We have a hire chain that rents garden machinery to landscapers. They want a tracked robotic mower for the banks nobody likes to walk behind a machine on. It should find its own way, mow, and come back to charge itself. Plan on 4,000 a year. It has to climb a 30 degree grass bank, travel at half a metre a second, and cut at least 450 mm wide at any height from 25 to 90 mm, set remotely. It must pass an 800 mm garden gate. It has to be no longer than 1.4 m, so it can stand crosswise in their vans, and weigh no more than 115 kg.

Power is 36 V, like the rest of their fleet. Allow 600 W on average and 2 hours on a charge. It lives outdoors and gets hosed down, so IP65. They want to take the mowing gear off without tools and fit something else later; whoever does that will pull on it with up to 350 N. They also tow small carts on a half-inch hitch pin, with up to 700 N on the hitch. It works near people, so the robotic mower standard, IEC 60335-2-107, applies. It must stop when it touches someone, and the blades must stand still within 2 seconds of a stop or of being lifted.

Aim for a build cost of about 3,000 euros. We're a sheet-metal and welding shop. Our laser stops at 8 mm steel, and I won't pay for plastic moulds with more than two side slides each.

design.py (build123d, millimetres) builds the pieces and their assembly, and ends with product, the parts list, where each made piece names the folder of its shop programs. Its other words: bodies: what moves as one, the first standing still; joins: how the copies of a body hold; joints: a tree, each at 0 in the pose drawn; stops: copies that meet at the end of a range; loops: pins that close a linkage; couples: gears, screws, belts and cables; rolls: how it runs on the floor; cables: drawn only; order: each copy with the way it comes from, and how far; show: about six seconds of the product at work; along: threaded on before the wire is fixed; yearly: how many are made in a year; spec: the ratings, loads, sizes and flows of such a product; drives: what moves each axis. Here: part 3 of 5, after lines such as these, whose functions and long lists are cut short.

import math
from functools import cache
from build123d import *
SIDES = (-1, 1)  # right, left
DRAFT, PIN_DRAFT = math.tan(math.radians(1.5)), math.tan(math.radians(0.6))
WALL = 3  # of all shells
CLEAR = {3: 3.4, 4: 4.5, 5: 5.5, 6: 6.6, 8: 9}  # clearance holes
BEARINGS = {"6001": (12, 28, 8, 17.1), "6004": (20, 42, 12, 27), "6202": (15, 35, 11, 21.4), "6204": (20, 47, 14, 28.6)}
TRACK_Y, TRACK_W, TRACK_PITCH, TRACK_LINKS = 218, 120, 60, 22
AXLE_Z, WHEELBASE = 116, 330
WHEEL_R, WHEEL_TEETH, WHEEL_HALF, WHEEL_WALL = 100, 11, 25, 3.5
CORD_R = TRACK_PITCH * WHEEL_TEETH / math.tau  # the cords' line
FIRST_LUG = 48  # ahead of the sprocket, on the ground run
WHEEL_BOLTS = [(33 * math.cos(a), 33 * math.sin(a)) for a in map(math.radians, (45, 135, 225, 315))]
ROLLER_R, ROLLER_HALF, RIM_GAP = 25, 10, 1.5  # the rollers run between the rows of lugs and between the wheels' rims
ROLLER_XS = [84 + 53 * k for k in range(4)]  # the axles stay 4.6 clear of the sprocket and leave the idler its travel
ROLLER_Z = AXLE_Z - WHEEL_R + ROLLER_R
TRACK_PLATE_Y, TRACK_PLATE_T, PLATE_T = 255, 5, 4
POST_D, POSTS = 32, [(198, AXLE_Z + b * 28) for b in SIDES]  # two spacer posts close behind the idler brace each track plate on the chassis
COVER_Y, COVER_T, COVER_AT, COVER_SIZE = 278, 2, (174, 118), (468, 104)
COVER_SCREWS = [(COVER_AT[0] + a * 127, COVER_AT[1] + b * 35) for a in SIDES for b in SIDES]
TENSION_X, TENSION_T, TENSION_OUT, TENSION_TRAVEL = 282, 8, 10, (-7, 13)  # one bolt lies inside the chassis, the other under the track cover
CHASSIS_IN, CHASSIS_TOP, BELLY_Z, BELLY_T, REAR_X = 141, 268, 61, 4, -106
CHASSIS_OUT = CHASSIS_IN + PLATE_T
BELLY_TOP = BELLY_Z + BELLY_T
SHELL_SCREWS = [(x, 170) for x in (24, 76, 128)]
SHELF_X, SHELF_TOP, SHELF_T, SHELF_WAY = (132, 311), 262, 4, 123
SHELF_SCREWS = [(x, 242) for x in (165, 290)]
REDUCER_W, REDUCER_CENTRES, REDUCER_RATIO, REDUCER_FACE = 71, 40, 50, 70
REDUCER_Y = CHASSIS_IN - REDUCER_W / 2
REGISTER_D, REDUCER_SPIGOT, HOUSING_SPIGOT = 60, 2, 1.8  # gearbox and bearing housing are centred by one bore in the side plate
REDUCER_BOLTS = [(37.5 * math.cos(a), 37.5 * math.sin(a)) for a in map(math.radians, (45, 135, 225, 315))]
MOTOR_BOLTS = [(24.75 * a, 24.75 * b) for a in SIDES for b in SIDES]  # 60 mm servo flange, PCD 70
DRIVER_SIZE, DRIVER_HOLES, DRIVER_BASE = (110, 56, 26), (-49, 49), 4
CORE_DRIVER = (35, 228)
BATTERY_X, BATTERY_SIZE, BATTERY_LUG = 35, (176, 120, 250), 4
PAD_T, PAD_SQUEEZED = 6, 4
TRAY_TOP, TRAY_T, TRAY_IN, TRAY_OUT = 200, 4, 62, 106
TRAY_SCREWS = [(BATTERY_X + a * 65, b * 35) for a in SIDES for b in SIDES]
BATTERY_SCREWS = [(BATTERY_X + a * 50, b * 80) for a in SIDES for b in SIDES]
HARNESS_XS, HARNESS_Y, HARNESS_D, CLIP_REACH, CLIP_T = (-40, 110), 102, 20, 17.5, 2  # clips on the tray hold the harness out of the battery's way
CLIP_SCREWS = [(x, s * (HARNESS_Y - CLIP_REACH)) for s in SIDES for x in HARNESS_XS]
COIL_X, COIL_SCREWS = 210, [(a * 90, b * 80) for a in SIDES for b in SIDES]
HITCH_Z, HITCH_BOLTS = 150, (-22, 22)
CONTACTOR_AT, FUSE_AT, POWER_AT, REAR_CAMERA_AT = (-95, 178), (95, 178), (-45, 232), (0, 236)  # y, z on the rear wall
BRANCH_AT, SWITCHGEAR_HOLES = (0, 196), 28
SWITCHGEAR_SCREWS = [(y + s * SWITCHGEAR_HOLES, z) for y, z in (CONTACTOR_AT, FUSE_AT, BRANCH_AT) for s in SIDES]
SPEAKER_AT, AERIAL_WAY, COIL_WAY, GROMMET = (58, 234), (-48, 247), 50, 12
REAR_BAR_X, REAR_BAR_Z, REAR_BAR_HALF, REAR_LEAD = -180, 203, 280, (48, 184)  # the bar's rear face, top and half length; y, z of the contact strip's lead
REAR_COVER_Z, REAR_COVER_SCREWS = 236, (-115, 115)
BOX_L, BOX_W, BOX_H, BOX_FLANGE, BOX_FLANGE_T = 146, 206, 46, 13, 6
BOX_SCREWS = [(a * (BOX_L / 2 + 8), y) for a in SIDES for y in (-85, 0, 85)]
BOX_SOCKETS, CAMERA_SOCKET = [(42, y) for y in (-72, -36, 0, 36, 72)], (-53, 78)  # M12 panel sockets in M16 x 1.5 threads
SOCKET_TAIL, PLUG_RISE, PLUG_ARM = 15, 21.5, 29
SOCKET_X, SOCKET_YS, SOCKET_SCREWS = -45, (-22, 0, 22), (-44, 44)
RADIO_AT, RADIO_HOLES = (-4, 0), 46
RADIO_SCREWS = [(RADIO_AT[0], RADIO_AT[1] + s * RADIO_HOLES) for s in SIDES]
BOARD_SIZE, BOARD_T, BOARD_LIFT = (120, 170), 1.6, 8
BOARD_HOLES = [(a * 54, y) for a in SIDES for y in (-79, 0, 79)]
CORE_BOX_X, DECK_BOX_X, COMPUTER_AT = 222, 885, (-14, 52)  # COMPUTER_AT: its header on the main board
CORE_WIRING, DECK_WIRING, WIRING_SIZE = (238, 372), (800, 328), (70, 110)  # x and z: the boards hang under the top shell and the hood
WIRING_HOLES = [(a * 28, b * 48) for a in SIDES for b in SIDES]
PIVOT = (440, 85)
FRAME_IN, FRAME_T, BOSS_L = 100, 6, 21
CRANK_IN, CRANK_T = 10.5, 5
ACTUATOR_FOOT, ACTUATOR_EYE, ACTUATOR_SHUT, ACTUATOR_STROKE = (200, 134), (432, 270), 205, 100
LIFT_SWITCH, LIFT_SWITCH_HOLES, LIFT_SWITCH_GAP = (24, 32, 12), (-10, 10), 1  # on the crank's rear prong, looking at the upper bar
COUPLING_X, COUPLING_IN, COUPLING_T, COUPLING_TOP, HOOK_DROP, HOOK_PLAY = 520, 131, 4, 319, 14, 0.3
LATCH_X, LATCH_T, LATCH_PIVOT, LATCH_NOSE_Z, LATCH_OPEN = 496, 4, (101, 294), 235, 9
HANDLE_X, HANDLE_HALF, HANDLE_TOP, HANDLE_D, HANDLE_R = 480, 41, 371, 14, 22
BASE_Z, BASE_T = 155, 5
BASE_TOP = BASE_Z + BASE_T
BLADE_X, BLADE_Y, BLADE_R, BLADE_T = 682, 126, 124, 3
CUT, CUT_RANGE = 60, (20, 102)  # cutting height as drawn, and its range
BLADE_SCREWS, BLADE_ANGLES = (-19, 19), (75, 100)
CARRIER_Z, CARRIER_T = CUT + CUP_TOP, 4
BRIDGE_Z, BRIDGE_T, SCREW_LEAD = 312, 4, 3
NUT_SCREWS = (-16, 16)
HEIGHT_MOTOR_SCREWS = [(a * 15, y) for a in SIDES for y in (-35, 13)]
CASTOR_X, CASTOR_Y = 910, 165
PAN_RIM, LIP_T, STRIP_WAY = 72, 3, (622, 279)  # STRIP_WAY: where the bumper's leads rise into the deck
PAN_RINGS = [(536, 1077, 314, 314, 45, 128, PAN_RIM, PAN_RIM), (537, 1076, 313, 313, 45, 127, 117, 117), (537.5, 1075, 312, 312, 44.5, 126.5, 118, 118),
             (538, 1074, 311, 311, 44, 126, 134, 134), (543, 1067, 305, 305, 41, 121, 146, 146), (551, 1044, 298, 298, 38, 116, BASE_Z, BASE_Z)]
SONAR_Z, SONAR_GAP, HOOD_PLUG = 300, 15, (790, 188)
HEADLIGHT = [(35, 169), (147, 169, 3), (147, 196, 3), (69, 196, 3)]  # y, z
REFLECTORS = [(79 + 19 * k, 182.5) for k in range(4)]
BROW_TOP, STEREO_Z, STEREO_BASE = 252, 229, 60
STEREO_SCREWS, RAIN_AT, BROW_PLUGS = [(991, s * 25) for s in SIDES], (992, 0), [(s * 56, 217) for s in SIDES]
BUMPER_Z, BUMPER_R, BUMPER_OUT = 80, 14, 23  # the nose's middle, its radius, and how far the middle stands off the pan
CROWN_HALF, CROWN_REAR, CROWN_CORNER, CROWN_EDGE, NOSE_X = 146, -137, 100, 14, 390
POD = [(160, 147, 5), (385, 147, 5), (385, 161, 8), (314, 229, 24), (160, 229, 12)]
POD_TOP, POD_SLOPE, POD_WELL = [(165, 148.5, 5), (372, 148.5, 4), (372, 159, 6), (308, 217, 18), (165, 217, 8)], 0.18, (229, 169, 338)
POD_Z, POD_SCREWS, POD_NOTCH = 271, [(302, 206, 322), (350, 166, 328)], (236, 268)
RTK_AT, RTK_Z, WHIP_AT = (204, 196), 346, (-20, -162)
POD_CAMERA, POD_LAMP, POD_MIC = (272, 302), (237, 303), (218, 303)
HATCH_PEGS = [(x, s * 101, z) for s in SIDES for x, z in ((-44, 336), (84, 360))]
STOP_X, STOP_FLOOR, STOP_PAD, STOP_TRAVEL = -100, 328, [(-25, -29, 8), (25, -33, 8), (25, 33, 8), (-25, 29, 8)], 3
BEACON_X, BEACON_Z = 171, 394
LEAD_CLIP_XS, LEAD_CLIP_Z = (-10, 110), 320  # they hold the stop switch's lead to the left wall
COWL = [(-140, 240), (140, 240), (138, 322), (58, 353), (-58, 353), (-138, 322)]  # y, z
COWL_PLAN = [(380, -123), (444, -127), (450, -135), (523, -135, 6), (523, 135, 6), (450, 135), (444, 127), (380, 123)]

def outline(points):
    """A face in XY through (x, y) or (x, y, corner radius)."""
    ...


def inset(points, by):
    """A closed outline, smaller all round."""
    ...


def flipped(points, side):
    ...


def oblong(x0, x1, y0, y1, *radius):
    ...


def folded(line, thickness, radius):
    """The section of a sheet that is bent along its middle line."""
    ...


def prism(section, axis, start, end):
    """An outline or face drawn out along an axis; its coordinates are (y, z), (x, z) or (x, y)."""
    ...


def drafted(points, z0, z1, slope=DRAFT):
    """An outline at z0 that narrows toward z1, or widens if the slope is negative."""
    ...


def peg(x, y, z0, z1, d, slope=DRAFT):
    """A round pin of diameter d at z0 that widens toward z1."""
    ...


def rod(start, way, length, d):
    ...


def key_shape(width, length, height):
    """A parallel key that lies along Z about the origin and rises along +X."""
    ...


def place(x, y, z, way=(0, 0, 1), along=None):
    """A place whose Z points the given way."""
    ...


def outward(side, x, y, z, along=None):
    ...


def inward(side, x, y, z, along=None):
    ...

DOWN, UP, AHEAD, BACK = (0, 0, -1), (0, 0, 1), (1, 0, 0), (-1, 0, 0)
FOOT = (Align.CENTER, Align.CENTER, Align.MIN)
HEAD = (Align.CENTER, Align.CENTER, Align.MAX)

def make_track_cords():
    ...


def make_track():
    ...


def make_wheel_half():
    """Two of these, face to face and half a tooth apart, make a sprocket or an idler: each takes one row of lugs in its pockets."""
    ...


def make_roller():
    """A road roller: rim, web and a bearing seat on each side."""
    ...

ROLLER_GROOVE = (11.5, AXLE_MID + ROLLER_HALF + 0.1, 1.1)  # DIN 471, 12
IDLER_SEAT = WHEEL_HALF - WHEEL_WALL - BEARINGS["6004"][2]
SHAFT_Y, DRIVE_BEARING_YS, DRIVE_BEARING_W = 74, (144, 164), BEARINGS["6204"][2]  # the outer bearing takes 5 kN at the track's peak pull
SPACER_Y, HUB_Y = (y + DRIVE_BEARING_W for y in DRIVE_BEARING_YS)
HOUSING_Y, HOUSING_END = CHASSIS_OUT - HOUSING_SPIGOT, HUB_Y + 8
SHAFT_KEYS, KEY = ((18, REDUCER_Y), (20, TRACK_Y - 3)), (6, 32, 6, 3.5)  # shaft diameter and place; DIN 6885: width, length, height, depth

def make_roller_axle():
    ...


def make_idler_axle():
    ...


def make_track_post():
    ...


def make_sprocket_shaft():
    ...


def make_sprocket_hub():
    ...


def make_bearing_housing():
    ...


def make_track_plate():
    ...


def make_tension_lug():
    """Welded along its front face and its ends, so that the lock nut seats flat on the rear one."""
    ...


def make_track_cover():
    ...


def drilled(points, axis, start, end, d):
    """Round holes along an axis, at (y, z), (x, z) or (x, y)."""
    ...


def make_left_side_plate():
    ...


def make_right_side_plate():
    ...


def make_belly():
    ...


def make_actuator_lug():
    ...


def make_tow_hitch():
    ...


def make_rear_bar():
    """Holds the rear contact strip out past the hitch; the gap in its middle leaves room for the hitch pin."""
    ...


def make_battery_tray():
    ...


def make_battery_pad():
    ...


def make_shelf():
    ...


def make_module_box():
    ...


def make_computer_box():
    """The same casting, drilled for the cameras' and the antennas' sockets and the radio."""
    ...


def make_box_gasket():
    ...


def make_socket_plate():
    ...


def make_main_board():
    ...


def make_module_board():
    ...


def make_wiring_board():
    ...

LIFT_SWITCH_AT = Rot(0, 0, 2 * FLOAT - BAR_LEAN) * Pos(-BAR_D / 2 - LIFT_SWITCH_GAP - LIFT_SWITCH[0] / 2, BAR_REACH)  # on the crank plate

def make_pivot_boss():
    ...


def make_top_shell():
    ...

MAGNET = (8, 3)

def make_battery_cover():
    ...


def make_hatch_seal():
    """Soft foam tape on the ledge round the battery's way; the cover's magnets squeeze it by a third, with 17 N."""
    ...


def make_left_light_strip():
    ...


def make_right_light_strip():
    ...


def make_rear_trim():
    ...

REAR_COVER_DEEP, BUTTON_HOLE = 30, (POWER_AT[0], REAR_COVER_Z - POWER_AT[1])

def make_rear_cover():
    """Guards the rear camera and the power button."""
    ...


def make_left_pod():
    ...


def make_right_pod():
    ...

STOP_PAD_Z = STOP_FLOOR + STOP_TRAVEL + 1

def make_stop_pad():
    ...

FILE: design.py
def cowl_skin(t):
    plan = [(x - (20 if t and x < 400 else 0), *rest) for x, *rest in COWL_PLAN]
    body = prism(inset(COWL, t), "x", 340, 540) & drafted(inset(plan, t), 250 - t / 3, 360, DRAFT / 2) & prism(inset([(300, 200), (530, 200), (530, 322), (513, 360), (300, 360)], t), "y", -150, 150)
    return body - drafted(inset(oblong(442, 560, -51, 51, 10), -t), COUPLING_TOP + WALL - t, 365, -0.2)


def cowl_notch():
    """Under the cowl: the coupling's cheeks ahead, and the nose's room behind."""
    return prism([(340, 200), (600, 200), (600, COUPLING_TOP), (451, COUPLING_TOP), (449, 254), (425, 254, 30), (382, 285, 20), (370, 318), (340, 318)], "y", -200, 200)


@cache
def make_cowl():
    with BuildPart() as cowl:
        add(cowl_skin(0))
        add([cowl_skin(WALL), cowl_notch()], mode=Mode.SUBTRACT)
        add(drilled([(HANDLE_X, s * HANDLE_HALF) for s in SIDES], "z", COUPLING_TOP - 1, COUPLING_TOP + WALL + 1, CLEAR[6]), mode=Mode.SUBTRACT)
        add([prism(oblong(LATCH_X - LATCH_T - 2, LATCH_X + 2, s * 72, s * 145, 2), "z", 310, 360) for s in SIDES], mode=Mode.SUBTRACT)
    return cowl.part


# Standard parts

def hexagon(across, z0, z1):
    return prism([(across / math.sqrt(3) * math.cos(k * math.pi / 3), across / math.sqrt(3) * math.sin(k * math.pi / 3)) for k in range(6)], "z", z0, z1)


@cache
def make_cap_screw(d, length):
    head, key = {3: (5.5, 2.5), 4: (7, 3), 5: (8.5, 4), 6: (10, 5), 8: (13, 6)}[d]
    with BuildPart() as screw:
        Cylinder(head / 2, d, align=FOOT)
        Cylinder(d / 2, length, align=HEAD)
        add(hexagon(key, 0.45 * d, d), mode=Mode.SUBTRACT)
    return screw.part


@cache
def make_button_screw(d, length):
    head, high, key = {5: (9.5, 2.75, 3), 6: (10.5, 3.3, 4), 8: (14, 4.4, 5)}[d]
    with BuildPart() as screw:
        with BuildSketch(Plane.XZ):
            Polygon((0, -length), (d / 2, -length), (d / 2, 0), (head / 2, 0), (head / 2, 0.15 * high), (0.4 * head, 0.55 * high), (0.21 * head, high), (0, high), align=None)
        revolve(axis=Axis.Z)
        add(hexagon(key, 0.3 * high, high), mode=Mode.SUBTRACT)
    return screw.part


@cache
def make_tapping_screw(d, length):
    with BuildPart() as screw:
        with BuildSketch(Plane.XZ):
            Polygon((0, -length), (0.1 * d, -length), (d / 2, 0.8 * d - length), (d / 2, 0), (0.95 * d, 0), (0.95 * d, 0.48 * d), (0.62 * d, 0.83 * d), (0, 0.83 * d), align=None)
        revolve(axis=Axis.Z)
    return screw.part


@cache
def make_hex_bolt(length):
    with BuildPart() as bolt:
        add(hexagon(13, 0, 5.3))
        Cylinder(4, length, align=HEAD)
    return bolt.part


@cache
def make_nut(d, across, high, collar=0):
    with BuildPart() as nut:
        add(hexagon(across, 0, high))
        if collar:
            Cylinder(0.45 * across, high + collar, align=FOOT)
        Hole(d / 2)
    return nut.part


@cache
def make_sleeve(bore, outside, length, edge=0):
    """A washer, spacer, seal or bearing ring that stands on z = 0."""
    with BuildPart() as sleeve:
        Cylinder(outside / 2, length, align=FOOT)
        Hole(bore / 2)
        if edge:
            chamfer(sleeve.edges().filter_by(GeomType.CIRCLE), edge)
    return sleeve.part


def make_inner_ring(name):
    bore, _, wide, land = BEARINGS[name]
    return make_sleeve(bore, land, wide, 0.3)


def make_outer_ring(name):
    _, outside, wide, land = BEARINGS[name]
    return make_sleeve(land + 0.2, outside, wide, 0.3)


@cache
def make_shaft_seal(shaft, outside, w=7):
    """A rubber-covered ring with a sprung lip."""
    r, h = shaft / 2, (outside - shaft) / 2
    case = [(0.93, 0), (1, 0.1), (1, 0.9), (0.93, 1), (0.76, 1), (0.72, 0.95), (0.72, 0.28)]
    lip = [(0.3, 0.28), (0.25, 0.42), (0.3, 0.56), (0.3, 0.76), (0.36, 0.8), (0.36, 0.88), (0.3, 0.95), (0.23, 0.95), (0, 0.72), (0.205, 0.28), (0.22, 0)]
    with BuildPart() as seal:
        with BuildSketch(Plane.XZ):
            add(outline([(r + a * h, b * w) for a, b in case] + [(r + a * w, b * w) for a, b in lip]))
            with Locations((r + 0.34 * w, 0.66 * w)):
                Circle(0.07 * w)
        revolve(axis=Axis.Z)
    return seal.part


@cache
def make_o_ring(bore, cord):
    with BuildPart() as o_ring:
        Torus((bore + cord) / 2, cord / 2)
    return o_ring.part


@cache
def make_wave_spring(bore, outside, thick, high):
    """A thin ring with three waves that stands on z = 0."""
    wave, turns = (high - thick) / 2, [math.radians(10 * k) for k in range(36)]
    edges = [Edge.make_spline([(d / 2 * math.cos(a), d / 2 * math.sin(a), wave + wave * math.cos(3 * a)) for a in turns], periodic=True) for d in (bore, outside)]
    with BuildPart() as spring:
        extrude(Face.make_surface_from_curves(*edges), amount=thick, dir=UP)
    return spring.part


@cache
def make_circlip(groove_d, outside, thick):
    with BuildPart() as clip:
        with BuildSketch():
            Circle(outside / 2)
            Circle(groove_d / 2, mode=Mode.SUBTRACT)
            Rectangle(0.15 * groove_d, outside, align=(Align.CENTER, Align.MIN), mode=Mode.SUBTRACT)
        extrude(amount=thick)
    return clip.part


@cache
def make_bush(bore, outside, length, flange, thick):
    with BuildPart() as bush:
        Cylinder(flange / 2, thick, align=FOOT)
        Cylinder(outside / 2, length - thick, align=HEAD)
        Hole(bore / 2)
    return bush.part


@cache
def make_standoff():
    with BuildPart() as standoff:
        add(hexagon(5.5, 0, BOARD_LIFT))
        Cylinder(1.5, 5, align=HEAD)
        add(peg(0, 0, 2, BOARD_LIFT, 3, 0), mode=Mode.SUBTRACT)
    return standoff.part


@cache
def make_stack(*steps, bore=0):
    """A round unit from (diameter, from z, to z)."""
    with BuildPart() as unit:
        add([peg(0, 0, z0, z1, d, 0) for d, z0, z1 in steps])
        if bore:
            Hole(bore / 2)
    return unit.part


@cache
def make_grommet(wall):
    """Sits in a wall that reaches from z = 0 down."""
    return make_stack((GROMMET + 1.5, -wall - 1.5, -wall), (GROMMET, -wall, 0), (GROMMET + 3, 0, 1.5), bore=8)


@cache
def make_gland():
    with BuildPart() as gland:
        add([hexagon(19, 0, 3.5), make_stack((16, -8, 0), (15.2, 3.5, 5.5), (21.2, 5.5, 20), (16, 20, 25))])
        Hole(5)
    return gland.part


@cache
def make_panel_socket():
    with BuildPart() as socket:
        add(make_stack((16, -SOCKET_TAIL, 0), (20, 0, 4)))
        add(peg(0, 0, -5, 4, 12, 0), mode=Mode.SUBTRACT)
    return socket.part


@cache
def make_angled_plug():
    """Drawn in its socket; the cable leaves along X."""
    with BuildPart() as plug:
        add(make_stack((12, -4.5, 4), (20, 4, 9.5), (19, 9.5, PLUG_RISE + 9.5)))
        chamfer(plug.edges().group_by(Axis.Z)[-1], 1)
        add(rod((0, 0, PLUG_RISE), AHEAD, PLUG_ARM, 16))
    return plug.part


@cache
def make_cable_clip(bore, wall, width, foot):
    """A loop along Y that stands on a foot from x to x."""
    with BuildPart() as clip:
        add([rod((0, -width / 2, CLIP_T + bore / 2), (0, 1, 0), width, bore + 2 * wall), prism(oblong(*foot, -width / 2 - 1, width / 2 + 1, 3), "z", 0, CLIP_T)])
        add(rod((0, -width, CLIP_T + bore / 2), (0, 1, 0), 2 * width, bore - 0.2), mode=Mode.SUBTRACT)
        add(drilled([(CLIP_REACH, 0)], "z", 0, CLIP_T, CLEAR[5]), mode=Mode.SUBTRACT)
    return clip.part


@cache
def make_flanged_unit(length, width, height, holes, hole=4, base=3):
    """A driver, contactor or other closed unit on a base, with a screw hole at each end."""
    with BuildPart() as unit:
        with BuildSketch():
            RectangleRounded(length, width, 3)
            with Locations((-holes, 0), (holes, 0)):
                Circle(CLEAR[hole] / 2, mode=Mode.SUBTRACT)
        extrude(amount=base)
        with BuildSketch():
            RectangleRounded(2 * holes - 12, width - 2, 3)
        extrude(amount=height)
        chamfer(unit.edges().group_by(Axis.Z)[-1], 1.5)
    return unit.part


# Track drive: worm gearbox size 40 and a 60 mm brushless motor

@cache
def make_reducer_case():
    half = REDUCER_W / 2
    with BuildPart() as case:
        add(prism(oblong(-50, 50, -50, 71, 6), "y", 2.5 - half, half - 2.5))
        add([rod((0, -half, 0), (0, 1, 0), REDUCER_W, 87), *drilled([(0, 0)], "y", -half - REDUCER_SPIGOT, half + REDUCER_SPIGOT, REGISTER_D - 0.03)])
        add(prism(oblong(-31, 31, REDUCER_CENTRES - 31, REDUCER_CENTRES + 31, 5), "x", 50, REDUCER_FACE))
        add([rod((0, -REDUCER_W, 0), (0, 1, 0), 2 * REDUCER_W, 30.2), rod((0, -14, 0), (0, 1, 0), 28, 66), rod((-42, 0, REDUCER_CENTRES), AHEAD, 112, 21.2), rod((36, 0, REDUCER_CENTRES), AHEAD, 12, 40.2)], mode=Mode.SUBTRACT)
        add(drilled(REDUCER_BOLTS, "y", half - 12, half, 6) + drilled(REDUCER_BOLTS, "y", -half, 12 - half, 6), mode=Mode.SUBTRACT)
        add(drilled([(a, REDUCER_CENTRES + b) for a, b in MOTOR_BOLTS], "x", REDUCER_FACE - 12, REDUCER_FACE, 5) + drilled([(0, REDUCER_CENTRES)], "x", REDUCER_FACE - 3, REDUCER_FACE, 50), mode=Mode.SUBTRACT)
    return case.part


@cache
def make_reducer_wheel():
    with BuildPart() as wheel:
        Cylinder(15, REDUCER_W)
        Cylinder(29, 27.6)
        Hole(9)
        add(prism(oblong(0, 11.8, -KEY[0] / 2, KEY[0] / 2), "z", -40, 40), mode=Mode.SUBTRACT)
    return wheel.part


@cache
def make_reducer_worm():
    """Z runs from the motor's face into the gearbox."""
    with BuildPart() as worm:
        add(make_stack((21, 4, 111.8), (40, REDUCER_FACE - 47.9, REDUCER_FACE - 36.1)))
        add([peg(0, 0, 0, 32, 14, 0), prism(oblong(0, 9.3, -2.5, 2.5), "z", 0, 32)], mode=Mode.SUBTRACT)
    return worm.part


@cache
def make_track_motor():
    """Flange, stator, then the spring brake and the encoder's cap."""
    with BuildPart() as motor:
        add(prism(oblong(-30, 30, -30, 30, 4), "z", -7, 0))
        Cylinder(24.95, 2.8, align=FOOT)
        add(prism([(-30, -12), (-12, -30), (12, -30), (30, -12), (30, 12), (12, 30), (-12, 30), (-30, 12)], "z", -105, -7))
        add(make_stack((57, -138, -105), (50, -156, -138)))
        add([peg(0, 0, -98, -10, 34, 0), peg(0, 0, -130, 3, 14.2, 0), *drilled(MOTOR_BOLTS, "z", -7, 0, CLEAR[5])], mode=Mode.SUBTRACT)
    return motor.part


@cache
def make_track_rotor():
    with BuildPart() as rotor:
        add(make_stack((13.98, -129, 30), (33, -97.8, -10.2)))
        add(prism(oblong(0, 9, -2.5, 2.5), "z", 8, 28))
    return rotor.part


@cache
def make_battery():
    length, width, height = BATTERY_SIZE
    lug_z = TRAY_TOP - BELLY_TOP - TRAY_T - PAD_SQUEEZED
    with BuildPart() as battery:
        with BuildSketch():
            RectangleRounded(length, width, 10)
        extrude(amount=height)
        chamfer(battery.edges().group_by(Axis.Z)[-1], 4)
        add(prism(oblong(-62, 62, -88, 88, 6), "z", lug_z, lug_z + BATTERY_LUG))
        add(drilled([(x - BATTERY_X, y) for x, y in BATTERY_SCREWS], "z", lug_z, lug_z + BATTERY_LUG, CLEAR[4]), mode=Mode.SUBTRACT)
        add(prism(folded([(-48, height - 1), (-48, height + 20), (48, height + 20), (48, height - 1)], 5, 6), "y", -10, 10))  # carrying handle
        add(prism(oblong(-76, -58, 22, 46, 3), "z", height, height + 10))  # power socket
    return battery.part


@cache
def make_coil():
    with BuildPart() as coil:
        add([prism(oblong(-100, 100, -90, 90, 10), "z", 0, 4), prism(oblong(-82, 82, -82, 82, 40), "z", 4, 14), peg(0, -COIL_WAY, -8, 0, 15.5, 0)])
        add(drilled(COIL_SCREWS, "z", 0, 4, CLEAR[4]), mode=Mode.SUBTRACT)
    return coil.part


# Lift actuator: the rear pin is the origin, the rod points to +Z

@cache
def make_actuator_housing():
    top = ACTUATOR_SHUT - 17.2
    with BuildPart() as housing:
        with BuildSketch(Plane.XY.offset(14)):
            with Locations((-19, 0)):
                SlotCenterToCenter(38, 44)
        extrude(amount=30)
        fillet(housing.edges().group_by(Axis.Z)[0] + housing.edges().group_by(Axis.Z)[-1], 2.5)
        add([prism(oblong(-10, 10, -10, 16, 9.9), "y", -10, 10), prism(oblong(-10, 10, -10, 10), "z", 0, 15), make_stack((33, 44, top), (36, top - 14, top)), peg(-38, 0, 44, 102, 34, 0)])
        add([rod((0, -11, 0), (0, 1, 0), 22, 6.4), peg(0, 0, 42, top, 20.3, 0)], mode=Mode.SUBTRACT)
    return housing.part


@cache
def make_actuator_rod():
    with BuildPart() as ram:
        add(peg(0, 0, 44, ACTUATOR_SHUT + 10, 20, 0))
        chamfer(ram.edges().group_by(Axis.Z)[-1], 2)
        add(rod((0, -11, ACTUATOR_SHUT), (0, 1, 0), 22, 6.4), mode=Mode.SUBTRACT)
    return ram.part


@cache
def make_lift_switch():
    """It looks along X."""
    with BuildPart() as switch:
        with BuildSketch():
            RectangleRounded(*LIFT_SWITCH[:2], 2)
            with Locations(*((0, y) for y in LIFT_SWITCH_HOLES)):
                Circle(CLEAR[4] / 2, mode=Mode.SUBTRACT)
        extrude(amount=LIFT_SWITCH[2])
    return switch.part


@cache
def make_module_socket():
    with BuildPart() as socket:
        add([prism(oblong(-28, 28, -17, 17, 6), "z", 0, 3), peg(0, 0, 3, 30, 30, 0), peg(0, 0, -6, 0, 23.5, 0)])
        add([peg(0, 0, 16, 30, 24, 0), *drilled([(s * 22, 0) for s in SIDES], "z", 0, 3, CLEAR[4])], mode=Mode.SUBTRACT)
    return socket.part


# Castor, 125 x 37 rubber: the top of its plate is z = 0

CASTOR_D = 125  # wheel diameter
CASTOR_W = 37  # tread width
CASTOR_H = 155  # total height, floor to plate top
CASTOR_PL = 100  # plate length
CASTOR_PW = 85  # plate width
CASTOR_PT = 3  # plate thickness
CASTOR_HX = 80  # bolt holes apart, along the plate's length
CASTOR_HY = 60  # bolt holes apart, along its width
CASTOR_HOLE = 9  # bolt hole
CASTOR_OFF = 38  # axle behind the swivel axis
CASTOR_HUB = 44  # hub length, between the fork's legs
CASTOR_AXLE = 10  # axle bolt
CASTOR_T = 3  # fork sheet thickness
CASTOR_RACE = 64  # diameter of the swivel bearing
CASTOR_RH = 11  # height of the swivel bearing


def make_castor_plate():
    with BuildPart() as plate:
        with Locations((0, 0, -CASTOR_PT / 2)):
            Box(CASTOR_PL, CASTOR_PW, CASTOR_PT)
        fillet(plate.edges().filter_by(Axis.Z), 2.5 * CASTOR_PT)
        with GridLocations(CASTOR_HX, CASTOR_HY, 2, 2):
            Hole(CASTOR_HOLE / 2)
        with Locations((0, 0, -CASTOR_PT)):  # upper ball race
            Cone(0.36 * CASTOR_RACE, 0.46 * CASTOR_RACE, 0.45 * CASTOR_RH, rotation=(180, 0, 0), align=(Align.CENTER, Align.CENTER, Align.MIN))
        floor = CASTOR_PT + CASTOR_RH + CASTOR_T
        with Locations((0, 0, -floor / 2 - 0.2)):  # king pin, riveted under the fork
            Cylinder(CASTOR_AXLE / 2 + 1, floor + 0.4 - CASTOR_PT)
        with Locations((0, 0, -floor - 0.2)):
            Cone(0.8 * CASTOR_AXLE + 1, 0.6 * CASTOR_AXLE, 0.3 * CASTOR_AXLE, rotation=(180, 0, 0), align=(Align.CENTER, Align.CENTER, Align.MIN))
        Cylinder(0.8 * CASTOR_AXLE, CASTOR_PT, mode=Mode.SUBTRACT)  # the pin's head lies sunk in the plate
    return plate.part

def make_castor_fork():
    top, axle = -CASTOR_PT - CASTOR_RH, CASTOR_D / 2 - CASTOR_H
    with BuildPart() as fork:
        with BuildSketch(Plane.YZ):  # bent sheet: a crown and two legs
            with Locations((0, top - CASTOR_H)):
                RectangleRounded(CASTOR_HUB + 2 * CASTOR_T, 2 * CASTOR_H, 2.5 * CASTOR_T)
                RectangleRounded(CASTOR_HUB, 2 * CASTOR_H - 2 * CASTOR_T, 1.5 * CASTOR_T, mode=Mode.SUBTRACT)
        extrude(amount=2 * CASTOR_D, both=True)
        with BuildSketch(Plane.XZ):  # outline from the side
            with Locations((-CASTOR_OFF, axle)):
                Circle(1.3 * CASTOR_AXLE)
            with Locations((0, top - CASTOR_RH / 2)):
                Rectangle(CASTOR_RACE, CASTOR_RH)
            make_hull()
        extrude(amount=CASTOR_D, both=True, mode=Mode.INTERSECT)
        with Locations((0, 0, top)):  # lower ball race
            Cone(CASTOR_RACE / 2, 0.46 * CASTOR_RACE, 0.5 * CASTOR_RH, align=(Align.CENTER, Align.CENTER, Align.MIN))
        with Locations((0, 0, top)):
            Cylinder(CASTOR_AXLE / 2 + 1.1, 3 * CASTOR_RH, mode=Mode.SUBTRACT)
        with Locations(Location((-CASTOR_OFF, 0, axle), (90, 0, 0))):
            Cylinder(CASTOR_AXLE / 2, CASTOR_HUB + 2 * CASTOR_T + 1.6 * CASTOR_AXLE)
        for side in (-1, 1):  # bolt head and nut
            with BuildSketch(Plane((-CASTOR_OFF, side * (CASTOR_HUB / 2 + CASTOR_T), axle), (1, 0, 0), (0, side, 0))):
                RegularPolygon(0.8 * CASTOR_AXLE, 6, major_radius=False)
            extrude(amount=0.65 * CASTOR_AXLE)
    return fork.part


def make_castor_wheel():
    with BuildPart() as wheel:
        with Locations(Location((-CASTOR_OFF, 0, CASTOR_D / 2 - CASTOR_H), (90, 0, 0))):
            Cylinder(CASTOR_D / 2, CASTOR_W)
        fillet(wheel.edges().filter_by(GeomType.CIRCLE), 0.16 * CASTOR_W)
        for side in (-1, 1):
            with Locations(Location((-CASTOR_OFF, side * CASTOR_W / 2, CASTOR_D / 2 - CASTOR_H), (90, 0, 0))):
                Cylinder(0.38 * CASTOR_D, 0.06 * CASTOR_W, mode=Mode.SUBTRACT)  # the rim lies in from the tread
                Cylinder(0.33 * CASTOR_D, 0.6 * CASTOR_W, mode=Mode.SUBTRACT)
        with Locations(Location((-CASTOR_OFF, 0, CASTOR_D / 2 - CASTOR_H), (90, 0, 0))):
            Cylinder(0.9 * CASTOR_AXLE + 2, CASTOR_HUB - 0.4)
            Cylinder(CASTOR_AXLE / 2 + 0.1, 2 * CASTOR_HUB, mode=Mode.SUBTRACT)
    return wheel.part


# Blade motor, frameless 70 x 18, and the height drive

@cache
def make_stator():
    with BuildPart() as stator:
        Cylinder(35, 18, align=FOOT)
        Hole(25.5)
        add(Pos(0, 0, -5) * make_sleeve(53.6, 66, 28))  # windings
        with PolarLocations(25.5, 18):
            Box(2.4, 1.2, 18, align=FOOT, mode=Mode.SUBTRACT)
    return stator.part


@cache
def make_rotor():
    with BuildPart() as rotor:
        Cylinder(24.9, 22, align=FOOT)
        Hole(20)
        with PolarLocations(24.9, 20):
            Box(5, 0.5, 22, align=FOOT, mode=Mode.SUBTRACT)
    return rotor.part


@cache
def make_lead_nut():
    with BuildPart() as nut:
        add(make_stack((42, 0, 4), (22, 4, 24), bore=12.2))
        add(drilled([(0, y) for y in NUT_SCREWS], "z", 0, 4, CLEAR[4]), mode=Mode.SUBTRACT)
    return nut.part


@cache
def make_height_motor():
    """The mounting face is z = 0 and the shaft points to +Z."""
    with BuildPart() as motor:
        add([prism(oblong(-20, 20, -18, 40, 4), "z", -33, 0), rod((0, 40, -16.5), (0, 1, 0), 56, 31.5), peg(0, 0, 0, 1, 13, 0)])
        add([peg(0, 0, -28, 1, 8.1, 0), peg(0, 0, -22, -10, 26, 0), *drilled(flipped(HEIGHT_MOTOR_SCREWS, -1), "z", -6, 0, 4)], mode=Mode.SUBTRACT)
    return motor.part


# Lights, sensors and antennas

@cache
def make_headlight(side):
    shape = [(side * y, z, *r) for y, z, *r in HEADLIGHT]
    with BuildPart() as lamp:
        add([prism(inset(shape, 0.05), "x", 1014, 1038), prism(inset(shape, -1), "x", 1014, 1032)])
        add([place(1038, side * y, z, AHEAD) * (peg(0, 0, -3, 0, 9, 1.25) - peg(0, 0, -1.5, -3, 3, 0.6)) for y, z in REFLECTORS], mode=Mode.SUBTRACT)
    return lamp.part


@cache
def make_stereo_camera():
    with BuildPart() as camera:
        add(prism(oblong(-41, 41, STEREO_Z - 10, STEREO_Z + 10, 4), "x", 1000, 1023))
        add(drilled([(s * STEREO_BASE / 2, STEREO_Z) for s in SIDES], "x", 1023, 1029, 13.8))
        add(prism(oblong(984, 1001, -32, 32, 3), "z", STEREO_Z - 3, STEREO_Z))
        add(drilled(STEREO_SCREWS, "z", STEREO_Z - 3, STEREO_Z, CLEAR[4]), mode=Mode.SUBTRACT)
    return camera.part


@cache
def make_sonar():
    with BuildPart() as sonar:
        add(prism(oblong(-14, 14, -6.5, 6.5, 3), "z", -12, 0))
        add(drilled([(s * SONAR_GAP / 2, 0) for s in SIDES], "z", 0, WALL + 0.5, 10.9))
    return sonar.part


@cache
def make_rain_sensor():
    with BuildPart() as sensor:
        add([prism(oblong(-6, 6, -14, 14, 4), "z", 0, 1), peg(0, 0, -9, 0, 7.9, 0), *drilled([(0, s * 7) for s in SIDES], "z", 1, 3, 5)])
    return sensor.part


# The strips fill the bumper's nose back to the pan's skirt: they switch in the first 3 mm, and their foam gives 22 more, in which the robot stops from its travel speed of 0.5 m/s.
STRIP_IN, STRIP_OUT, STRIP_WRAP = WALL + 0.3, BUMPER_OUT + BUMPER_R - WALL - 0.1, 80  # from the pan's rim; degrees round each front corner
STRIP_SECTION = [(STRIP_IN, PAN_RIM), (STRIP_OUT, PAN_RIM), (STRIP_OUT - 0.1, BUMPER_Z), (STRIP_OUT - 4, BUMPER_Z + 7), (STRIP_IN + 0.2, BUMPER_Z + 7)]


@cache
def make_side_strip():
    """X points out of the bumper."""
    with BuildPart() as strip:
        add(prism(STRIP_SECTION, "y", -150, 150))
    return strip.part


@cache
def make_rear_strip():
    """X points out from the rear bar."""
    with BuildPart() as strip:
        add(prism([(0, -7.5), (30, -7.5, 4), (30, 7.5, 4), (0, 7.5)], "y", -REAR_BAR_HALF, REAR_BAR_HALF))
    return strip.part


@cache
def make_front_strip():
    _, x1, w, _, _, r1 = PAN_RINGS[0][:6]
    end = Plane((x1, w - r1, 0), AHEAD, (0, -1, 0)) * outline(STRIP_SECTION)
    corner = Solid.revolve(end, STRIP_WRAP, Axis((x1 - r1, w - r1, 0), UP))
    with BuildPart() as strip:
        add([Solid.extrude(end, (0, 2 * (r1 - w), 0)), corner, corner.mirror(Plane.XZ)])
    return strip.part


@cache
def make_beacon():
    with BuildPart() as beacon:
        add(make_stack((16, -12, 0), (46, 0, 9)))
        add(peg(0, 0, 15, 9, 38, 0.5))
        with Locations((0, 0, 9)):
            with PolarLocations(23, 8):
                Box(7, 6, 7, align=FOOT, mode=Mode.SUBTRACT)
    return beacon.part


@cache
def make_rtk_antenna():
    with BuildPart() as antenna:
        add(make_stack((12, -12, 0), (46, 0, 12), (22, 12, 77)))
        fillet(antenna.edges().group_by(Axis.Z)[-1], 2)
        with Locations((0, 0, 9)):
            with PolarLocations(19, 3, 30):
                Cylinder(3, 3, align=FOOT, mode=Mode.SUBTRACT)
    return antenna.part


@cache
def make_whip():
    with BuildPart() as whip:
        with BuildSketch(Plane.XZ):
            Polygon((0, -12), (6, -12), (6, 0), (9, 0), (9, 40), (7, 42), (6.5, 82), (3, 88), (2.5, 104), (1.5, 108), (1.5, 229), (2.5, 230), (2.5, 239), (0, 239), align=None)
        revolve(axis=Axis.Z)
    return whip.part


@cache
def make_lens(bezel, body, length):
    """A camera or lamp that is set into a wall from outside."""
    with BuildPart() as lens:
        add(make_stack((body, -length, 0), (bezel, 0, 2)))
        chamfer(lens.edges().group_by(Axis.Z)[-1], 1)
        add(peg(0, 0, 1.2, 2, 0.35 * bezel, 0.8), mode=Mode.SUBTRACT)
    return lens.part


@cache
def make_vision_computer():
    """Header, card, and a heat spreader whose pad lies against the box's roof."""
    with BuildPart() as computer:
        Box(51, 5, 11, align=FOOT)
        with Locations((0, 19, 11)):
            Box(65, 45, 1.6, align=FOOT)
        with Locations((0, 14, 12.6)):
            Box(50, 24, BOX_H - WALL - BOARD_LIFT - BOARD_T - 12.6, align=FOOT)
    return computer.part


@cache
def make_strip_lamp():
    with BuildPart() as lamp:
        Box(96, 10, 4, align=FOOT)
    return lamp.part


# Places

def phase(ahead):
    """The way a wheel's first pocket points, for a lug that lies so far ahead of its lowest point."""
    return (math.sin(ahead / CORD_R), 0, -math.cos(ahead / CORD_R))


def wheel_frame(side, x, y, way=1):
    ahead = FIRST_LUG - TRACK_PITCH if x == 0 else (FIRST_LUG - WHEELBASE) % TRACK_PITCH
    return place(x, side * y, AXLE_Z, (0, side * way, 0), phase(ahead))


def shell_wall(side, x, z):
    """On the inside of the top shell's side wall, looking in."""
    return place(x, side * (CROWN_HALF - WALL - DRAFT * (z - CHASSIS_TOP + 1)), z, (0, -side, -DRAFT))


def pod_wall(side, x, z):
    return place(x, side * (POD[3][1] - DRAFT * (z - POD_Z)), z, (0, side, DRAFT))


WHEELS = [(s, x) for x in (0, WHEELBASE) for s in SIDES]
ROLLERS = [(s, x) for s in SIDES for x in ROLLER_XS]
TRACK_PLATE_OUT = TRACK_PLATE_Y + TRACK_PLATE_T
TENSIONERS = [(s * y, s * way) for s in SIDES for y, way in ((CHASSIS_IN, -1), (TRACK_PLATE_OUT, 1))]  # the plate's face, and the way it looks
TENSION_SLEEVE = (8.4, 20, 13)
WORM_Z = AXLE_Z + REDUCER_CENTRES
ACTUATOR_L = math.dist(ACTUATOR_FOOT, ACTUATOR_EYE)
ACTUATOR_WAY = ((ACTUATOR_EYE[0] - ACTUATOR_FOOT[0]) / ACTUATOR_L, 0, (ACTUATOR_EYE[1] - ACTUATOR_FOOT[1]) / ACTUATOR_L)
BOXES = [(CORE_BOX_X, SHELF_TOP), (DECK_BOX_X, BASE_TOP)]
LID_Z = SHELF_TOP + BOX_H
PLUG_TURNS = ((-90, -135, 45, 135, 90), (180,) * 5)  # the way each plug's cable leaves, in the core and in the deck
BOX_PLUGS = [[Pos(x + a, b, z + BOX_H) * Rot(0, 0, turn) for (a, b), turn in zip(BOX_SOCKETS, turns)] for (x, z), turns in zip(BOXES, PLUG_TURNS)]
CAMERA_PLUG = Pos(CORE_BOX_X + CAMERA_SOCKET[0], CAMERA_SOCKET[1], LID_Z) * Rot(0, 0, 90)
ACTUATOR_AT = place(ACTUATOR_FOOT[0], 0, ACTUATOR_FOOT[1], ACTUATOR_WAY, (ACTUATOR_WAY[2], 0, -ACTUATOR_WAY[0]))
ON_LIFT_SWITCH = Pos(PIVOT[0], CRANK_IN + CRANK_T, PIVOT[1]) * Plane.XZ.location * LIFT_SWITCH_AT * Rot(180, 0, 0)
FRAME_BOSS_Y, CHASSIS_BOSS_Y = FRAME_IN - 0.5, CHASSIS_OUT - BOSS_L
CARRIER_TOP = CARRIER_Z + CARRIER_T
SHAFT_JOINT_Z = BRIDGE_Z - 13

if __name__ == "__main__":
    flat = lambda y: Plane.XZ.offset(-y).location  # a plate drawn in X and Z, with its far face at y
    spindles = [Pos(BLADE_X, s * BLADE_Y, CUT) for s in SIDES]
    blades = [at * Rot(0, 0, a) for at, a in zip(spindles, BLADE_ANGLES)]
    castors = [Pos(CASTOR_X, s * CASTOR_Y, BASE_Z) for s in SIDES]
    motors = [place(REDUCER_FACE, s * REDUCER_Y, WORM_Z, BACK) for s in SIDES]
    wall_in, wall_out = (lambda y, z, off=0: place(REAR_X + BELLY_T + off, y, z, AHEAD)), (lambda y, z, off=0: place(REAR_X - off, y, z, BACK))
    m6_lock, m8_lock, m16_nut, m12_nut = make_nut(6, 10, 5.2, 1.8), make_nut(8, 13, 6.8, 2.4), make_nut(16, 22, 5), make_nut(12, 17, 5)
    m6_washer, shell_screw = make_sleeve(6.4, 12, 1.6), make_tapping_screw(4.2, 13)
    driver = make_flanged_unit(*DRIVER_SIZE, DRIVER_HOLES[1], base=DRIVER_BASE)
    latch_pivots = [place(LATCH_X, s * LATCH_PIVOT[0], LATCH_PIVOT[1], BACK) for s in SIDES]
    assembly = Compound(children=[
        make_belly(),  # Belly-1
        make_right_side_plate(),  # Right side plate-1
        make_left_side_plate(),  # Left side plate-1
        *[outward(s, PIVOT[0], y, PIVOT[1]) * make_pivot_boss() for y in (CHASSIS_BOSS_Y, FRAME_BOSS_Y) for s in SIDES],  # Pivot boss
        *[Pos(ACTUATOR_FOOT[0], 0, ACTUATOR_FOOT[1]) * flat(y) * make_actuator_lug() for y in (-CRANK_IN, CRANK_IN + CRANK_T)],  # Actuator lug
        *[place(TENSION_X, y + way * TENSION_OUT, AXLE_Z, AHEAD, (0, way, 0)) * make_tension_lug() for y, way in TENSIONERS],  # Tension lug
        *[place(WHEELBASE - TENSION_SLEEVE[1] / 2 - 60, y + way * TENSION_OUT, AXLE_Z, BACK) * make_hex_bolt(60) for y, way in TENSIONERS],  # Tension bolt
        *[place(TENSION_X, y + way * TENSION_OUT, AXLE_Z, BACK, UP) * make_nut(8, 13, 6.8) for y, way in TENSIONERS],  # Tension nut
        Pos(REAR_X, 0, HITCH_Z) * make_tow_hitch(),  # Tow hitch-1
        make_rear_bar(),  # Rear bar-1
        Pos(REAR_BAR_X, 0, REAR_LEAD[1]) * Rot(0, 0, 180) * make_rear_strip(),  # Rear contact strip-1
        wall_out(*REAR_LEAD) * make_grommet(BELLY_T),  # Rear grommet-1
        *[wall_out(y, HITCH_Z, 5) * make_cap_screw(8, 20) for y in HITCH_BOLTS],  # Hitch screw
        *[wall_in(y, HITCH_Z) * m8_lock for y in HITCH_BOLTS],  # Hitch nut
        wall_in(*CONTACTOR_AT) * make_flanged_unit(68, 42, 43, SWITCHGEAR_HOLES, base=4),  # Contactor-1
        wall_in(*FUSE_AT) * make_flanged_unit(68, 30, 26, SWITCHGEAR_HOLES, base=4),  # Main fuse-1
        wall_in(*BRANCH_AT) * make_flanged_unit(68, 44, 36, SWITCHGEAR_HOLES, base=4),  # Branch fuses-1
        *[wall_in(y, z, 4) * make_cap_screw(4, 8) for y, z in SWITCHGEAR_SCREWS],  # Switchgear screw
        wall_out(*POWER_AT) * make_stack((16, -24, 0), (19, 0, REAR_COVER_DEEP)),  # Power button-1
        wall_out(*REAR_CAMERA_AT) * make_stack((16, -12, 0), (21, 0, REAR_COVER_DEEP)),  # Rear camera-1
        *[wall_in(*at) * m16_nut for at in (POWER_AT, REAR_CAMERA_AT)],  # Wall nut
        wall_in(*SPEAKER_AT) * make_stack((40, 0, 4), (22, 4, 14)),  # Speaker-1
        wall_out(0, REAR_COVER_Z) * make_rear_cover(),  # Rear cover-1
        *[wall_out(y, REAR_COVER_Z, WALL) * make_cap_screw(4, 8) for y in REAR_COVER_SCREWS],  # Rear cover screw
        place(COIL_X, 0, BELLY_Z, DOWN) * make_coil(),  # Charging coil-1
        *[place(COIL_X + a, b, BELLY_Z - 4, DOWN) * make_cap_screw(4, 8) for a, b in COIL_SCREWS],  # Coil screw

        *[Pos(0, s * REDUCER_Y, AXLE_Z) * make_reducer_case() for s in SIDES],  # Reducer case
        *[wheel_frame(s, 0, REDUCER_Y) * make_reducer_wheel() for s in SIDES],  # Reducer wheel
        *[at * make_reducer_worm() for at in motors],  # Reducer worm
        *[at * make_track_motor() for at in motors],  # Track motor
        *[at * make_track_rotor() for at in motors],  # Track rotor
        *[place(REDUCER_FACE + 7, s * REDUCER_Y + a, WORM_Z + b, AHEAD) * make_cap_screw(5, 16) for s in SIDES for a, b in MOTOR_BOLTS],  # Motor screw
        *[outward(s, 0, HOUSING_Y, AXLE_Z) * make_bearing_housing() for s in SIDES],  # Bearing housing
        *[outward(s, a, CHASSIS_OUT + 6, AXLE_Z + b) * make_cap_screw(6, 20) for s in SIDES for a, b in REDUCER_BOLTS],  # Housing screw
        *[outward(s, 0, y, AXLE_Z) * make_inner_ring("6204") for s in SIDES for y in DRIVE_BEARING_YS],  # Drive bearing inner
        *[outward(s, 0, y, AXLE_Z) * make_outer_ring("6204") for s in SIDES for y in DRIVE_BEARING_YS],  # Drive bearing outer
        *[outward(s, 0, SPACER_Y, AXLE_Z) * make_sleeve(20.2, 26, DRIVE_BEARING_YS[1] - SPACER_Y) for s in SIDES],  # Drive spacer
        *[inward(s, 0, HOUSING_END, AXLE_Z) * make_shaft_seal(30, 47) for s in SIDES],  # Drive seal
        *[wheel_frame(s, 0, SHAFT_Y) * make_sprocket_shaft() for s in SIDES],  # Sprocket shaft
        *[wheel_frame(s, 0, y) * Pos(d / 2 - KEY[3], 0, 0) * key_shape(*KEY[:3]) for s in SIDES for d, y in SHAFT_KEYS],  # Drive key
        *[wheel_frame(s, 0, HUB_Y) * make_sprocket_hub() for s in SIDES],  # Sprocket hub
        *[outward(s, 0, TRACK_Y + WHEEL_HALF, AXLE_Z) * make_sleeve(8.4, 30, 4) for s in SIDES],  # Hub washer
        *[outward(s, 0, TRACK_Y + WHEEL_HALF + 4, AXLE_Z) * make_button_screw(8, 20) for s in SIDES],  # Hub screw
        *[wheel_frame(s, x, TRACK_Y, way) * Rot(0, 0, 90 - 90 * s * way) * make_wheel_half() for s, x in WHEELS for way in SIDES],  # Wheel half
        *[wheel_frame(s, x, TRACK_Y + WHEEL_HALF) * Pos(a, b) * m6_washer for s, x in WHEELS for a, b in WHEEL_BOLTS],  # Wheel washer
        *[wheel_frame(s, x, TRACK_Y + WHEEL_HALF + 1.6) * Pos(a, b) * make_cap_screw(6, 60) for s, x in WHEELS for a, b in WHEEL_BOLTS],  # Wheel screw
        *[wheel_frame(s, WHEELBASE, TRACK_Y - WHEEL_HALF, -1) * Pos(a, b) * m6_lock for s in SIDES for a, b in WHEEL_BOLTS],  # Idler nut
        *[outward(s, WHEELBASE, CHASSIS_OUT, AXLE_Z) * make_idler_axle() for s in SIDES],  # Idler axle
        *[wheel_frame(s, WHEELBASE, TRACK_Y + way * IDLER_SEAT, way) * make_inner_ring("6004") for s in SIDES for way in SIDES],  # Idler bearing inner
        *[wheel_frame(s, WHEELBASE, TRACK_Y + way * IDLER_SEAT, way) * make_outer_ring("6004") for s in SIDES for way in SIDES],  # Idler bearing outer
        *[outward(way, WHEELBASE, way * y, AXLE_Z) * make_sleeve(*TENSION_SLEEVE) for y, way in TENSIONERS],  # Tension sleeve
        *[outward(way, WHEELBASE, way * y + TENSION_SLEEVE[2], AXLE_Z) * make_button_screw(8, 30) for y, way in TENSIONERS],  # Sleeve screw
        *[outward(s, x, CHASSIS_OUT, ROLLER_Z) * make_roller_axle() for s, x in ROLLERS],  # Roller axle
        *[outward(s, x, TRACK_Y, ROLLER_Z) * make_roller() for s, x in ROLLERS],  # Roller
        *[outward(s, x, TRACK_Y + y, ROLLER_Z) * make_inner_ring("6001") for s, x in ROLLERS for y in (-ROLLER_HALF, ROLLER_HALF - 8)],  # Roller bearing inner
        *[outward(s, x, TRACK_Y + y, ROLLER_Z) * make_outer_ring("6001") for s, x in ROLLERS for y in (-ROLLER_HALF, ROLLER_HALF - 8)],  # Roller bearing outer
        *[outward(s, x, CHASSIS_OUT + ROLLER_GROOVE[1] + 0.05, ROLLER_Z) * make_circlip(11.5, 15.5, 1) for s, x in ROLLERS],  # Roller clip
        *[at * make_button_screw(6, 12) for s, x in ROLLERS for at in (inward(s, x, CHASSIS_IN, ROLLER_Z), outward(s, x, TRACK_PLATE_OUT, ROLLER_Z))],  # Axle screw
        *[outward(s, x, CHASSIS_OUT, z) * make_track_post() for s in SIDES for x, z in POSTS],  # Track post
        *[at * make_button_screw(8, 20) for s in SIDES for x, z in POSTS for at in (inward(s, x, CHASSIS_IN, z), outward(s, x, TRACK_PLATE_OUT, z))],  # Post screw
        *[flat(y) * make_track_plate() for y in (-TRACK_PLATE_Y, TRACK_PLATE_OUT)],  # Track plate
        *[Pos(0, s * TRACK_Y, AXLE_Z) * make_track() for s in SIDES],  # Track
        *[Pos(0, s * TRACK_Y, AXLE_Z) * make_track_cords() for s in SIDES],  # Track cords
        *[outward(s, x, TRACK_PLATE_OUT, z) * make_sleeve(5.3, 10, COVER_Y - TRACK_PLATE_OUT) for s in SIDES for x, z in COVER_SCREWS],  # Cover spacer
        *[flat(y) * make_track_cover() for y in (-COVER_Y, COVER_Y + COVER_T)],  # Track cover
        *[outward(s, x, COVER_Y + COVER_T, z) * make_button_screw(5, 25) for s in SIDES for x, z in COVER_SCREWS],  # Cover screw

        *[inward(s, CORE_DRIVER[0], CHASSIS_IN, CORE_DRIVER[1]) * driver for s in SIDES],  # Motor driver
        *[inward(s, CORE_DRIVER[0] + x, CHASSIS_IN - DRIVER_BASE, CORE_DRIVER[1]) * make_cap_screw(4, 8) for s in SIDES for x in DRIVER_HOLES],  # Driver screw
        make_battery_tray(),  # Battery tray-1
        *[place(x, y, BELLY_Z, DOWN) * make_cap_screw(4, 8) for x, y in TRAY_SCREWS],  # Tray screw
        *[place(x, s * HARNESS_Y, TRAY_TOP, UP, (0, -s, 0)) * make_cable_clip(HARNESS_D, 1.8, 12, (-4, CLIP_REACH + 6)) for s in SIDES for x in HARNESS_XS],  # Harness clip
        *[Pos(x, y, TRAY_TOP + CLIP_T) * make_button_screw(5, 8) for x, y in CLIP_SCREWS],  # Harness clip screw
        Pos(BATTERY_X, 0, BELLY_TOP + TRAY_T) * make_battery_pad(),  # Battery pad-1
        Pos(BATTERY_X, 0, BELLY_TOP + TRAY_T + PAD_SQUEEZED) * make_battery(),  # Battery-1
        *[Pos(x, y, TRAY_TOP + BATTERY_LUG) * make_cap_screw(4, 8) for x, y in BATTERY_SCREWS],  # Battery screw
        make_shelf(),  # Shelf-1
        *[Pos(CORE_BOX_X + BOX_SOCKETS[0][0], s * SHELF_WAY, SHELF_TOP) * make_grommet(SHELF_T) for s in SIDES],  # Shelf grommet
        outward(-1, AERIAL_WAY[0], CHASSIS_OUT, AERIAL_WAY[1]) * make_grommet(PLATE_T),  # Aerial grommet-1
        *[outward(s, x, CHASSIS_OUT, z) * make_cap_screw(4, 8) for s in SIDES for x, z in SHELF_SCREWS],  # Shelf screw
        *[Pos(x + a, b, z) * make_standoff() for x, z in BOXES for a, b in BOARD_HOLES],  # Standoff
        Pos(CORE_BOX_X, 0, SHELF_TOP + BOARD_LIFT) * make_main_board(),  # Main board-1
        Pos(CORE_BOX_X + COMPUTER_AT[0], COMPUTER_AT[1], SHELF_TOP + BOARD_LIFT + BOARD_T) * make_vision_computer(),  # Vision computer-1
        Pos(DECK_BOX_X, 0, BASE_TOP + BOARD_LIFT) * make_module_board(),  # Module board-1
        *[Pos(x + a, b, z + BOARD_LIFT + BOARD_T) * make_cap_screw(3, 6) for x, z in BOXES for a, b in BOARD_HOLES],  # Board screw
        *[Pos(x, 0, z) * make_box_gasket() for x, z in BOXES],  # Box gasket
        Pos(CORE_BOX_X, 0, SHELF_TOP) * make_computer_box(),  # Computer box-1
        Pos(DECK_BOX_X, 0, BASE_TOP) * make_module_box(),  # Module box-1
        *[Pos(x + a, b, z + BOX_FLANGE_T) * make_cap_screw(4, 10) for x, z in BOXES for a, b in BOX_SCREWS],  # Box screw
        *[at * make_panel_socket() for box in BOX_PLUGS for at in box],  # Box socket
        *[at * make_angled_plug() for box in BOX_PLUGS for at in box],  # Box plug
        CAMERA_PLUG * make_panel_socket(),  # Camera socket-1
        CAMERA_PLUG * make_angled_plug(),  # Camera plug-1
        Pos(CORE_BOX_X + SOCKET_X, 0, LID_Z) * make_socket_plate(),  # Socket plate-1
        *[Pos(CORE_BOX_X + SOCKET_X, y, LID_Z) * make_stack((9, -8, 0), (6.35, 0, 13)) for y in SOCKET_YS],  # Antenna socket
        *[Pos(CORE_BOX_X + SOCKET_X, y, LID_Z + 2) * make_nut(6.35, 8, 2) for y in SOCKET_YS],  # Socket nut
        *[Pos(CORE_BOX_X + SOCKET_X, y, LID_Z + 2) * make_cap_screw(4, 8) for y in SOCKET_SCREWS],  # Socket plate screw
        Pos(CORE_BOX_X + RADIO_AT[0], 0, LID_Z) * Rot(0, 0, 90) * make_flanged_unit(104, 44, 18, RADIO_HOLES),  # Radio-1
        *[Pos(CORE_BOX_X + x, y, LID_Z + 3) * make_cap_screw(4, 8) for x, y in RADIO_SCREWS],  # Radio screw

        make_top_shell(),  # Top shell-1
        *[Pos(x, s * y, CHASSIS_TOP + WALL) * make_sleeve(4.3, 9, 0.8) for s in SIDES for x, y in SHELL_SCREWS],  # Shell washer
        *[Pos(x, s * y, CHASSIS_TOP + WALL + 0.8) * make_cap_screw(4, 8) for s in SIDES for x, y in SHELL_SCREWS],  # Shell screw
        make_hatch_seal(),  # Hatch seal-1
        make_battery_cover(),  # Battery cover-1
        *[Pos(x, y, z + k * MAGNET[1]) * make_stack((MAGNET[0], 0, MAGNET[1])) for k in (0, 1) for x, y, z in HATCH_PEGS],  # Magnet
        make_rear_trim(),  # Rear trim-1
        make_right_pod(),  # Right pod-1
        make_left_pod(),  # Left pod-1
        *[place(x, s * y, z - WALL, DOWN) * shell_screw for s in SIDES for x, y, z in POD_SCREWS],  # Pod screw
        *[Pos(POD_WELL[0], s * POD_WELL[1], POD_WELL[2]) * shell_screw for s in SIDES],  # Pod top screw
        *[pod_wall(s, *POD_CAMERA) * make_lens(40, 22.5, 22) for s in SIDES],  # Side camera
        *[pod_wall(s, *POD_LAMP) * make_lens(15, 11.4, 8) for s in SIDES],  # Side lamp
        *[Pos(RTK_AT[0], s * RTK_AT[1], RTK_Z) * make_rtk_antenna() for s in SIDES],  # RTK antenna
        Pos(*WHIP_AT, CHASSIS_TOP + WALL) * make_whip(),  # Whip antenna-1
        *[place(*at, DOWN) * m12_nut for at in (*((RTK_AT[0], s * RTK_AT[1], RTK_Z - WALL) for s in SIDES), (*WHIP_AT, CHASSIS_TOP))],  # Antenna nut
        make_right_light_strip(),  # Right light strip-1
        make_left_light_strip(),  # Left light strip-1
        *[shell_wall(s, 325, 348) * make_strip_lamp() for s in SIDES],  # Strip lamp
        *[shell_wall(1, x, LEAD_CLIP_Z) * Rot(0, 0, 90) * make_cable_clip(4, 1.5, 10, (-7, 7)) for x in LEAD_CLIP_XS],  # Lead clip
        Pos(BEACON_X, 0, BEACON_Z) * make_beacon(),  # Beacon-1
        Pos(STOP_X, 0, STOP_FLOOR) * (make_stack((16, -30, 0), (20, 0, 6)) - peg(0, 0, -16, 6, 9.2, 0)),  # Stop switch-1
        Pos(STOP_X, 0, STOP_FLOOR) * make_stack((9, STOP_TRAVEL - 16, STOP_PAD_Z - STOP_FLOOR + 14)),  # Stop plunger-1
        Pos(STOP_X, 0, STOP_PAD_Z) * make_stop_pad(),  # Stop pad-1
        *[place(x, 0, z - WALL, DOWN) * m16_nut for x, z in ((BEACON_X, BEACON_Z), (STOP_X, STOP_FLOOR))],  # Shell nut
        *[place(x, 0, z, DOWN) * make_wiring_board() for x, z in (CORE_WIRING, DECK_WIRING)],  # Wiring board
        *[place(x + a, b, z - BOARD_T, DOWN) * make_tapping_screw(2.9, 9.5) for x, z in (CORE_WIRING, DECK_WIRING) for a, b in WIRING_HOLES],  # Wiring board screw

        ACTUATOR_AT * make_actuator_housing(),  # Lift actuator-1
        ACTUATOR_AT * Pos(0, 0, ACTUATOR_L - ACTUATOR_SHUT) * make_actuator_rod(),  # Lift rod-1
        *[outward(-1, x, CRANK_IN + CRANK_T, z) * make_cap_screw(6, 40) for x, z in (ACTUATOR_FOOT, ACTUATOR_EYE)],  # Eye bolt
        *[outward(1, x, CRANK_IN + CRANK_T, z) * m6_lock for x, z in (ACTUATOR_FOOT, ACTUATOR_EYE)],  # Eye nut
